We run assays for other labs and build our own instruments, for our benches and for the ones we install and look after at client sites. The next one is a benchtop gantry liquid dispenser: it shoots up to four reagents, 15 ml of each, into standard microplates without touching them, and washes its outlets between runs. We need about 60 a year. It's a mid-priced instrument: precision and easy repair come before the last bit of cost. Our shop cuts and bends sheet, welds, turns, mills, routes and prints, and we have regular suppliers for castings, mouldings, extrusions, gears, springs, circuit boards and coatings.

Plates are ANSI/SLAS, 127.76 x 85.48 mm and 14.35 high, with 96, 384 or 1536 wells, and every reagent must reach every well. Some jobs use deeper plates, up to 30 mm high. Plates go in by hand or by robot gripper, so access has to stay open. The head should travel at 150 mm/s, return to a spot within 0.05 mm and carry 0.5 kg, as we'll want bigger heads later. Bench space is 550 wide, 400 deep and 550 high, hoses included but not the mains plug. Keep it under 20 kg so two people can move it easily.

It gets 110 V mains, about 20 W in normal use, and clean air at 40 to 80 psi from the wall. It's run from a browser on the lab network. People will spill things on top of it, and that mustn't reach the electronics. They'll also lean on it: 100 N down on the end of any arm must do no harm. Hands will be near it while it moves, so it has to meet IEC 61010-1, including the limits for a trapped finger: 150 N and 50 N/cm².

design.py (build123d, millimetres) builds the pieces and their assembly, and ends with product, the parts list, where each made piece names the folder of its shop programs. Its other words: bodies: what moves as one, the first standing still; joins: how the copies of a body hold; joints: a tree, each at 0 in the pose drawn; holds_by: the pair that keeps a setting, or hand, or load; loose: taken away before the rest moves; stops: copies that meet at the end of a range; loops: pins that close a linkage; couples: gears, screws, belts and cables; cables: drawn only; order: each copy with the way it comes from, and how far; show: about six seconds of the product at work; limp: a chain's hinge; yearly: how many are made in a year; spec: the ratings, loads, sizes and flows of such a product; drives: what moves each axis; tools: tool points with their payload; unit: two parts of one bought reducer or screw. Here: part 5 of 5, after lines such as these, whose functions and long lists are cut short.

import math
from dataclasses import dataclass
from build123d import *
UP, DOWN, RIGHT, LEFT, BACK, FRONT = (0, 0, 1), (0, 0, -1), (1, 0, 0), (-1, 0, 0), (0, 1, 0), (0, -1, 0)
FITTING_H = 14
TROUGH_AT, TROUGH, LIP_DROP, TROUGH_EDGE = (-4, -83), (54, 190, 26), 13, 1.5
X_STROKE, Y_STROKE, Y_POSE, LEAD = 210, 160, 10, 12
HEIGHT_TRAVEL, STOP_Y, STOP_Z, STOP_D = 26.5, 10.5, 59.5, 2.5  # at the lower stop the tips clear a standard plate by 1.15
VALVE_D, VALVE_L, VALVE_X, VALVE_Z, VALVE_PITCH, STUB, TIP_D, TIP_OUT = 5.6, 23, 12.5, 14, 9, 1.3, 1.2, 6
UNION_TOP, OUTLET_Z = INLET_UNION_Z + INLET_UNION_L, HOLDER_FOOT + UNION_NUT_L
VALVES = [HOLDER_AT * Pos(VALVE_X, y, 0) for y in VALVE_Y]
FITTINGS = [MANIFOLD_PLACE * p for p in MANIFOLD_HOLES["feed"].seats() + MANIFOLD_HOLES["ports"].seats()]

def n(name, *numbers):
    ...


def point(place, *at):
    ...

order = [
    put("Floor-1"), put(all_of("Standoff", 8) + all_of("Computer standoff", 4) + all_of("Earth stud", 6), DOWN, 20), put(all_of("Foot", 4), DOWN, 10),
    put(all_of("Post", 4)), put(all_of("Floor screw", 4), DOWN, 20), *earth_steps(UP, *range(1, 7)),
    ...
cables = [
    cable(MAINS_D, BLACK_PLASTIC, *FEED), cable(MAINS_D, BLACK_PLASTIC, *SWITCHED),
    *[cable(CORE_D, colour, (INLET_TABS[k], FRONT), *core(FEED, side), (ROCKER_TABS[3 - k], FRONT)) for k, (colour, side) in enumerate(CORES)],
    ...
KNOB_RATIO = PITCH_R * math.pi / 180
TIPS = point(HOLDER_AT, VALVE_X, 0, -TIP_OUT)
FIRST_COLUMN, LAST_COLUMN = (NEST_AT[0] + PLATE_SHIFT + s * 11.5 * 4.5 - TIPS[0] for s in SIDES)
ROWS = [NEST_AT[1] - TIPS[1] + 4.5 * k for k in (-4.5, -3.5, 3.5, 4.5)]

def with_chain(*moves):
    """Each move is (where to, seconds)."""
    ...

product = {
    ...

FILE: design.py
    "stops": [{"joint": "x", "at": 0, "between": ["X table-1", "Bumper-1"]}, {"joint": "x", "at": X_STROKE, "between": ["X ball nut-1", "Bumper-2"]},
              {"joint": "y", "at": Y_STROKE - Y_POSE, "between": ["Y table-1", "Bumper-3"]}, {"joint": "y", "at": -Y_POSE, "between": ["Y ball nut-1", "Bumper-4"]},
              *[{"joint": "height", "at": at, "between": ["Stop screw-1", "Height rail-1"]} for at in (-HEIGHT_TRAVEL, 0)]],
    "couples": [
        *[{"follows": f"{a} screw", "drive": a, "ratio": -360 / LEAD, "between": [f"{a.upper()} ball screw-1", f"{a.upper()} ball nut-1"], "unit": True} for a in "xy"],
        *[{"follows": f"{a} rotor", "drive": f"{a} screw", "between": n("Pulley", 2 * k + 2, 2 * k + 1), "belt": f"Belt-{k + 1}"} for k, a in enumerate("xy")],
        {"follows": "height", "drive": "knob", "ratio": KNOB_RATIO, "between": ["Rack-1", "Pinion-1"]},
    ],
    # The controller stops both axes when an encoder falls behind by two full steps.
    "drives": [{"joint": a, "by": n("Motor", k + 1) + n("Rotor", k + 1), "rated": 28, "peak": 47, "speed": 150, "brake": False} for k, a in enumerate("xy")],
    "tools": [{"on": "Valve holder-1", "at": TIPS, "payload_kg": 0.5}],
    "cables": cables, "order": order,
    "show": with_chain(
        ({"knob": -26 / KNOB_RATIO, "x": TROUGH_AT[0] - TIPS[0]}, 0.5), ({"y": 80}, 0.8),
        ({"x": FIRST_COLUMN, "y": ROWS[3]}, 0.8), ({"x": LAST_COLUMN}, 0.7), ({"y": ROWS[2]}, 0.15), ({"x": FIRST_COLUMN}, 0.7),
        ({"y": ROWS[1]}, 0.35), ({"x": LAST_COLUMN}, 0.7), ({"y": ROWS[0]}, 0.15), ({"x": FIRST_COLUMN}, 0.7), ({"x": 0, "y": 0, "knob": 0}, 0.9)),
    "spec": {"grams": 18100, "volts": 110, "watts": 20,
             "work": [{"drive": "knob", "by": "finger", "out": "height", "travel": HEIGHT_TRAVEL, "newtons": 5}],
             "loads": [{"on": "End block-2", "newtons": 100, "way": DOWN}],
             "mates": [["Motor plate-1", "NEMA 17"]],
             "flows": [{"of": "air", "bar": 1, "in": point(FITTINGS[0], 0, 0, FITTING_H - 1), "out": point(FITTINGS[3], 0, 0, FITTING_H - 1), "bore": 2},
                       {"of": "water", "bar": 1, "in": point(VALVES[0], 0, 0, UNION_TOP + 2), "out": point(VALVES[0], 0, 0, 2 - TIP_OUT), "bore": 0.2}]},
}
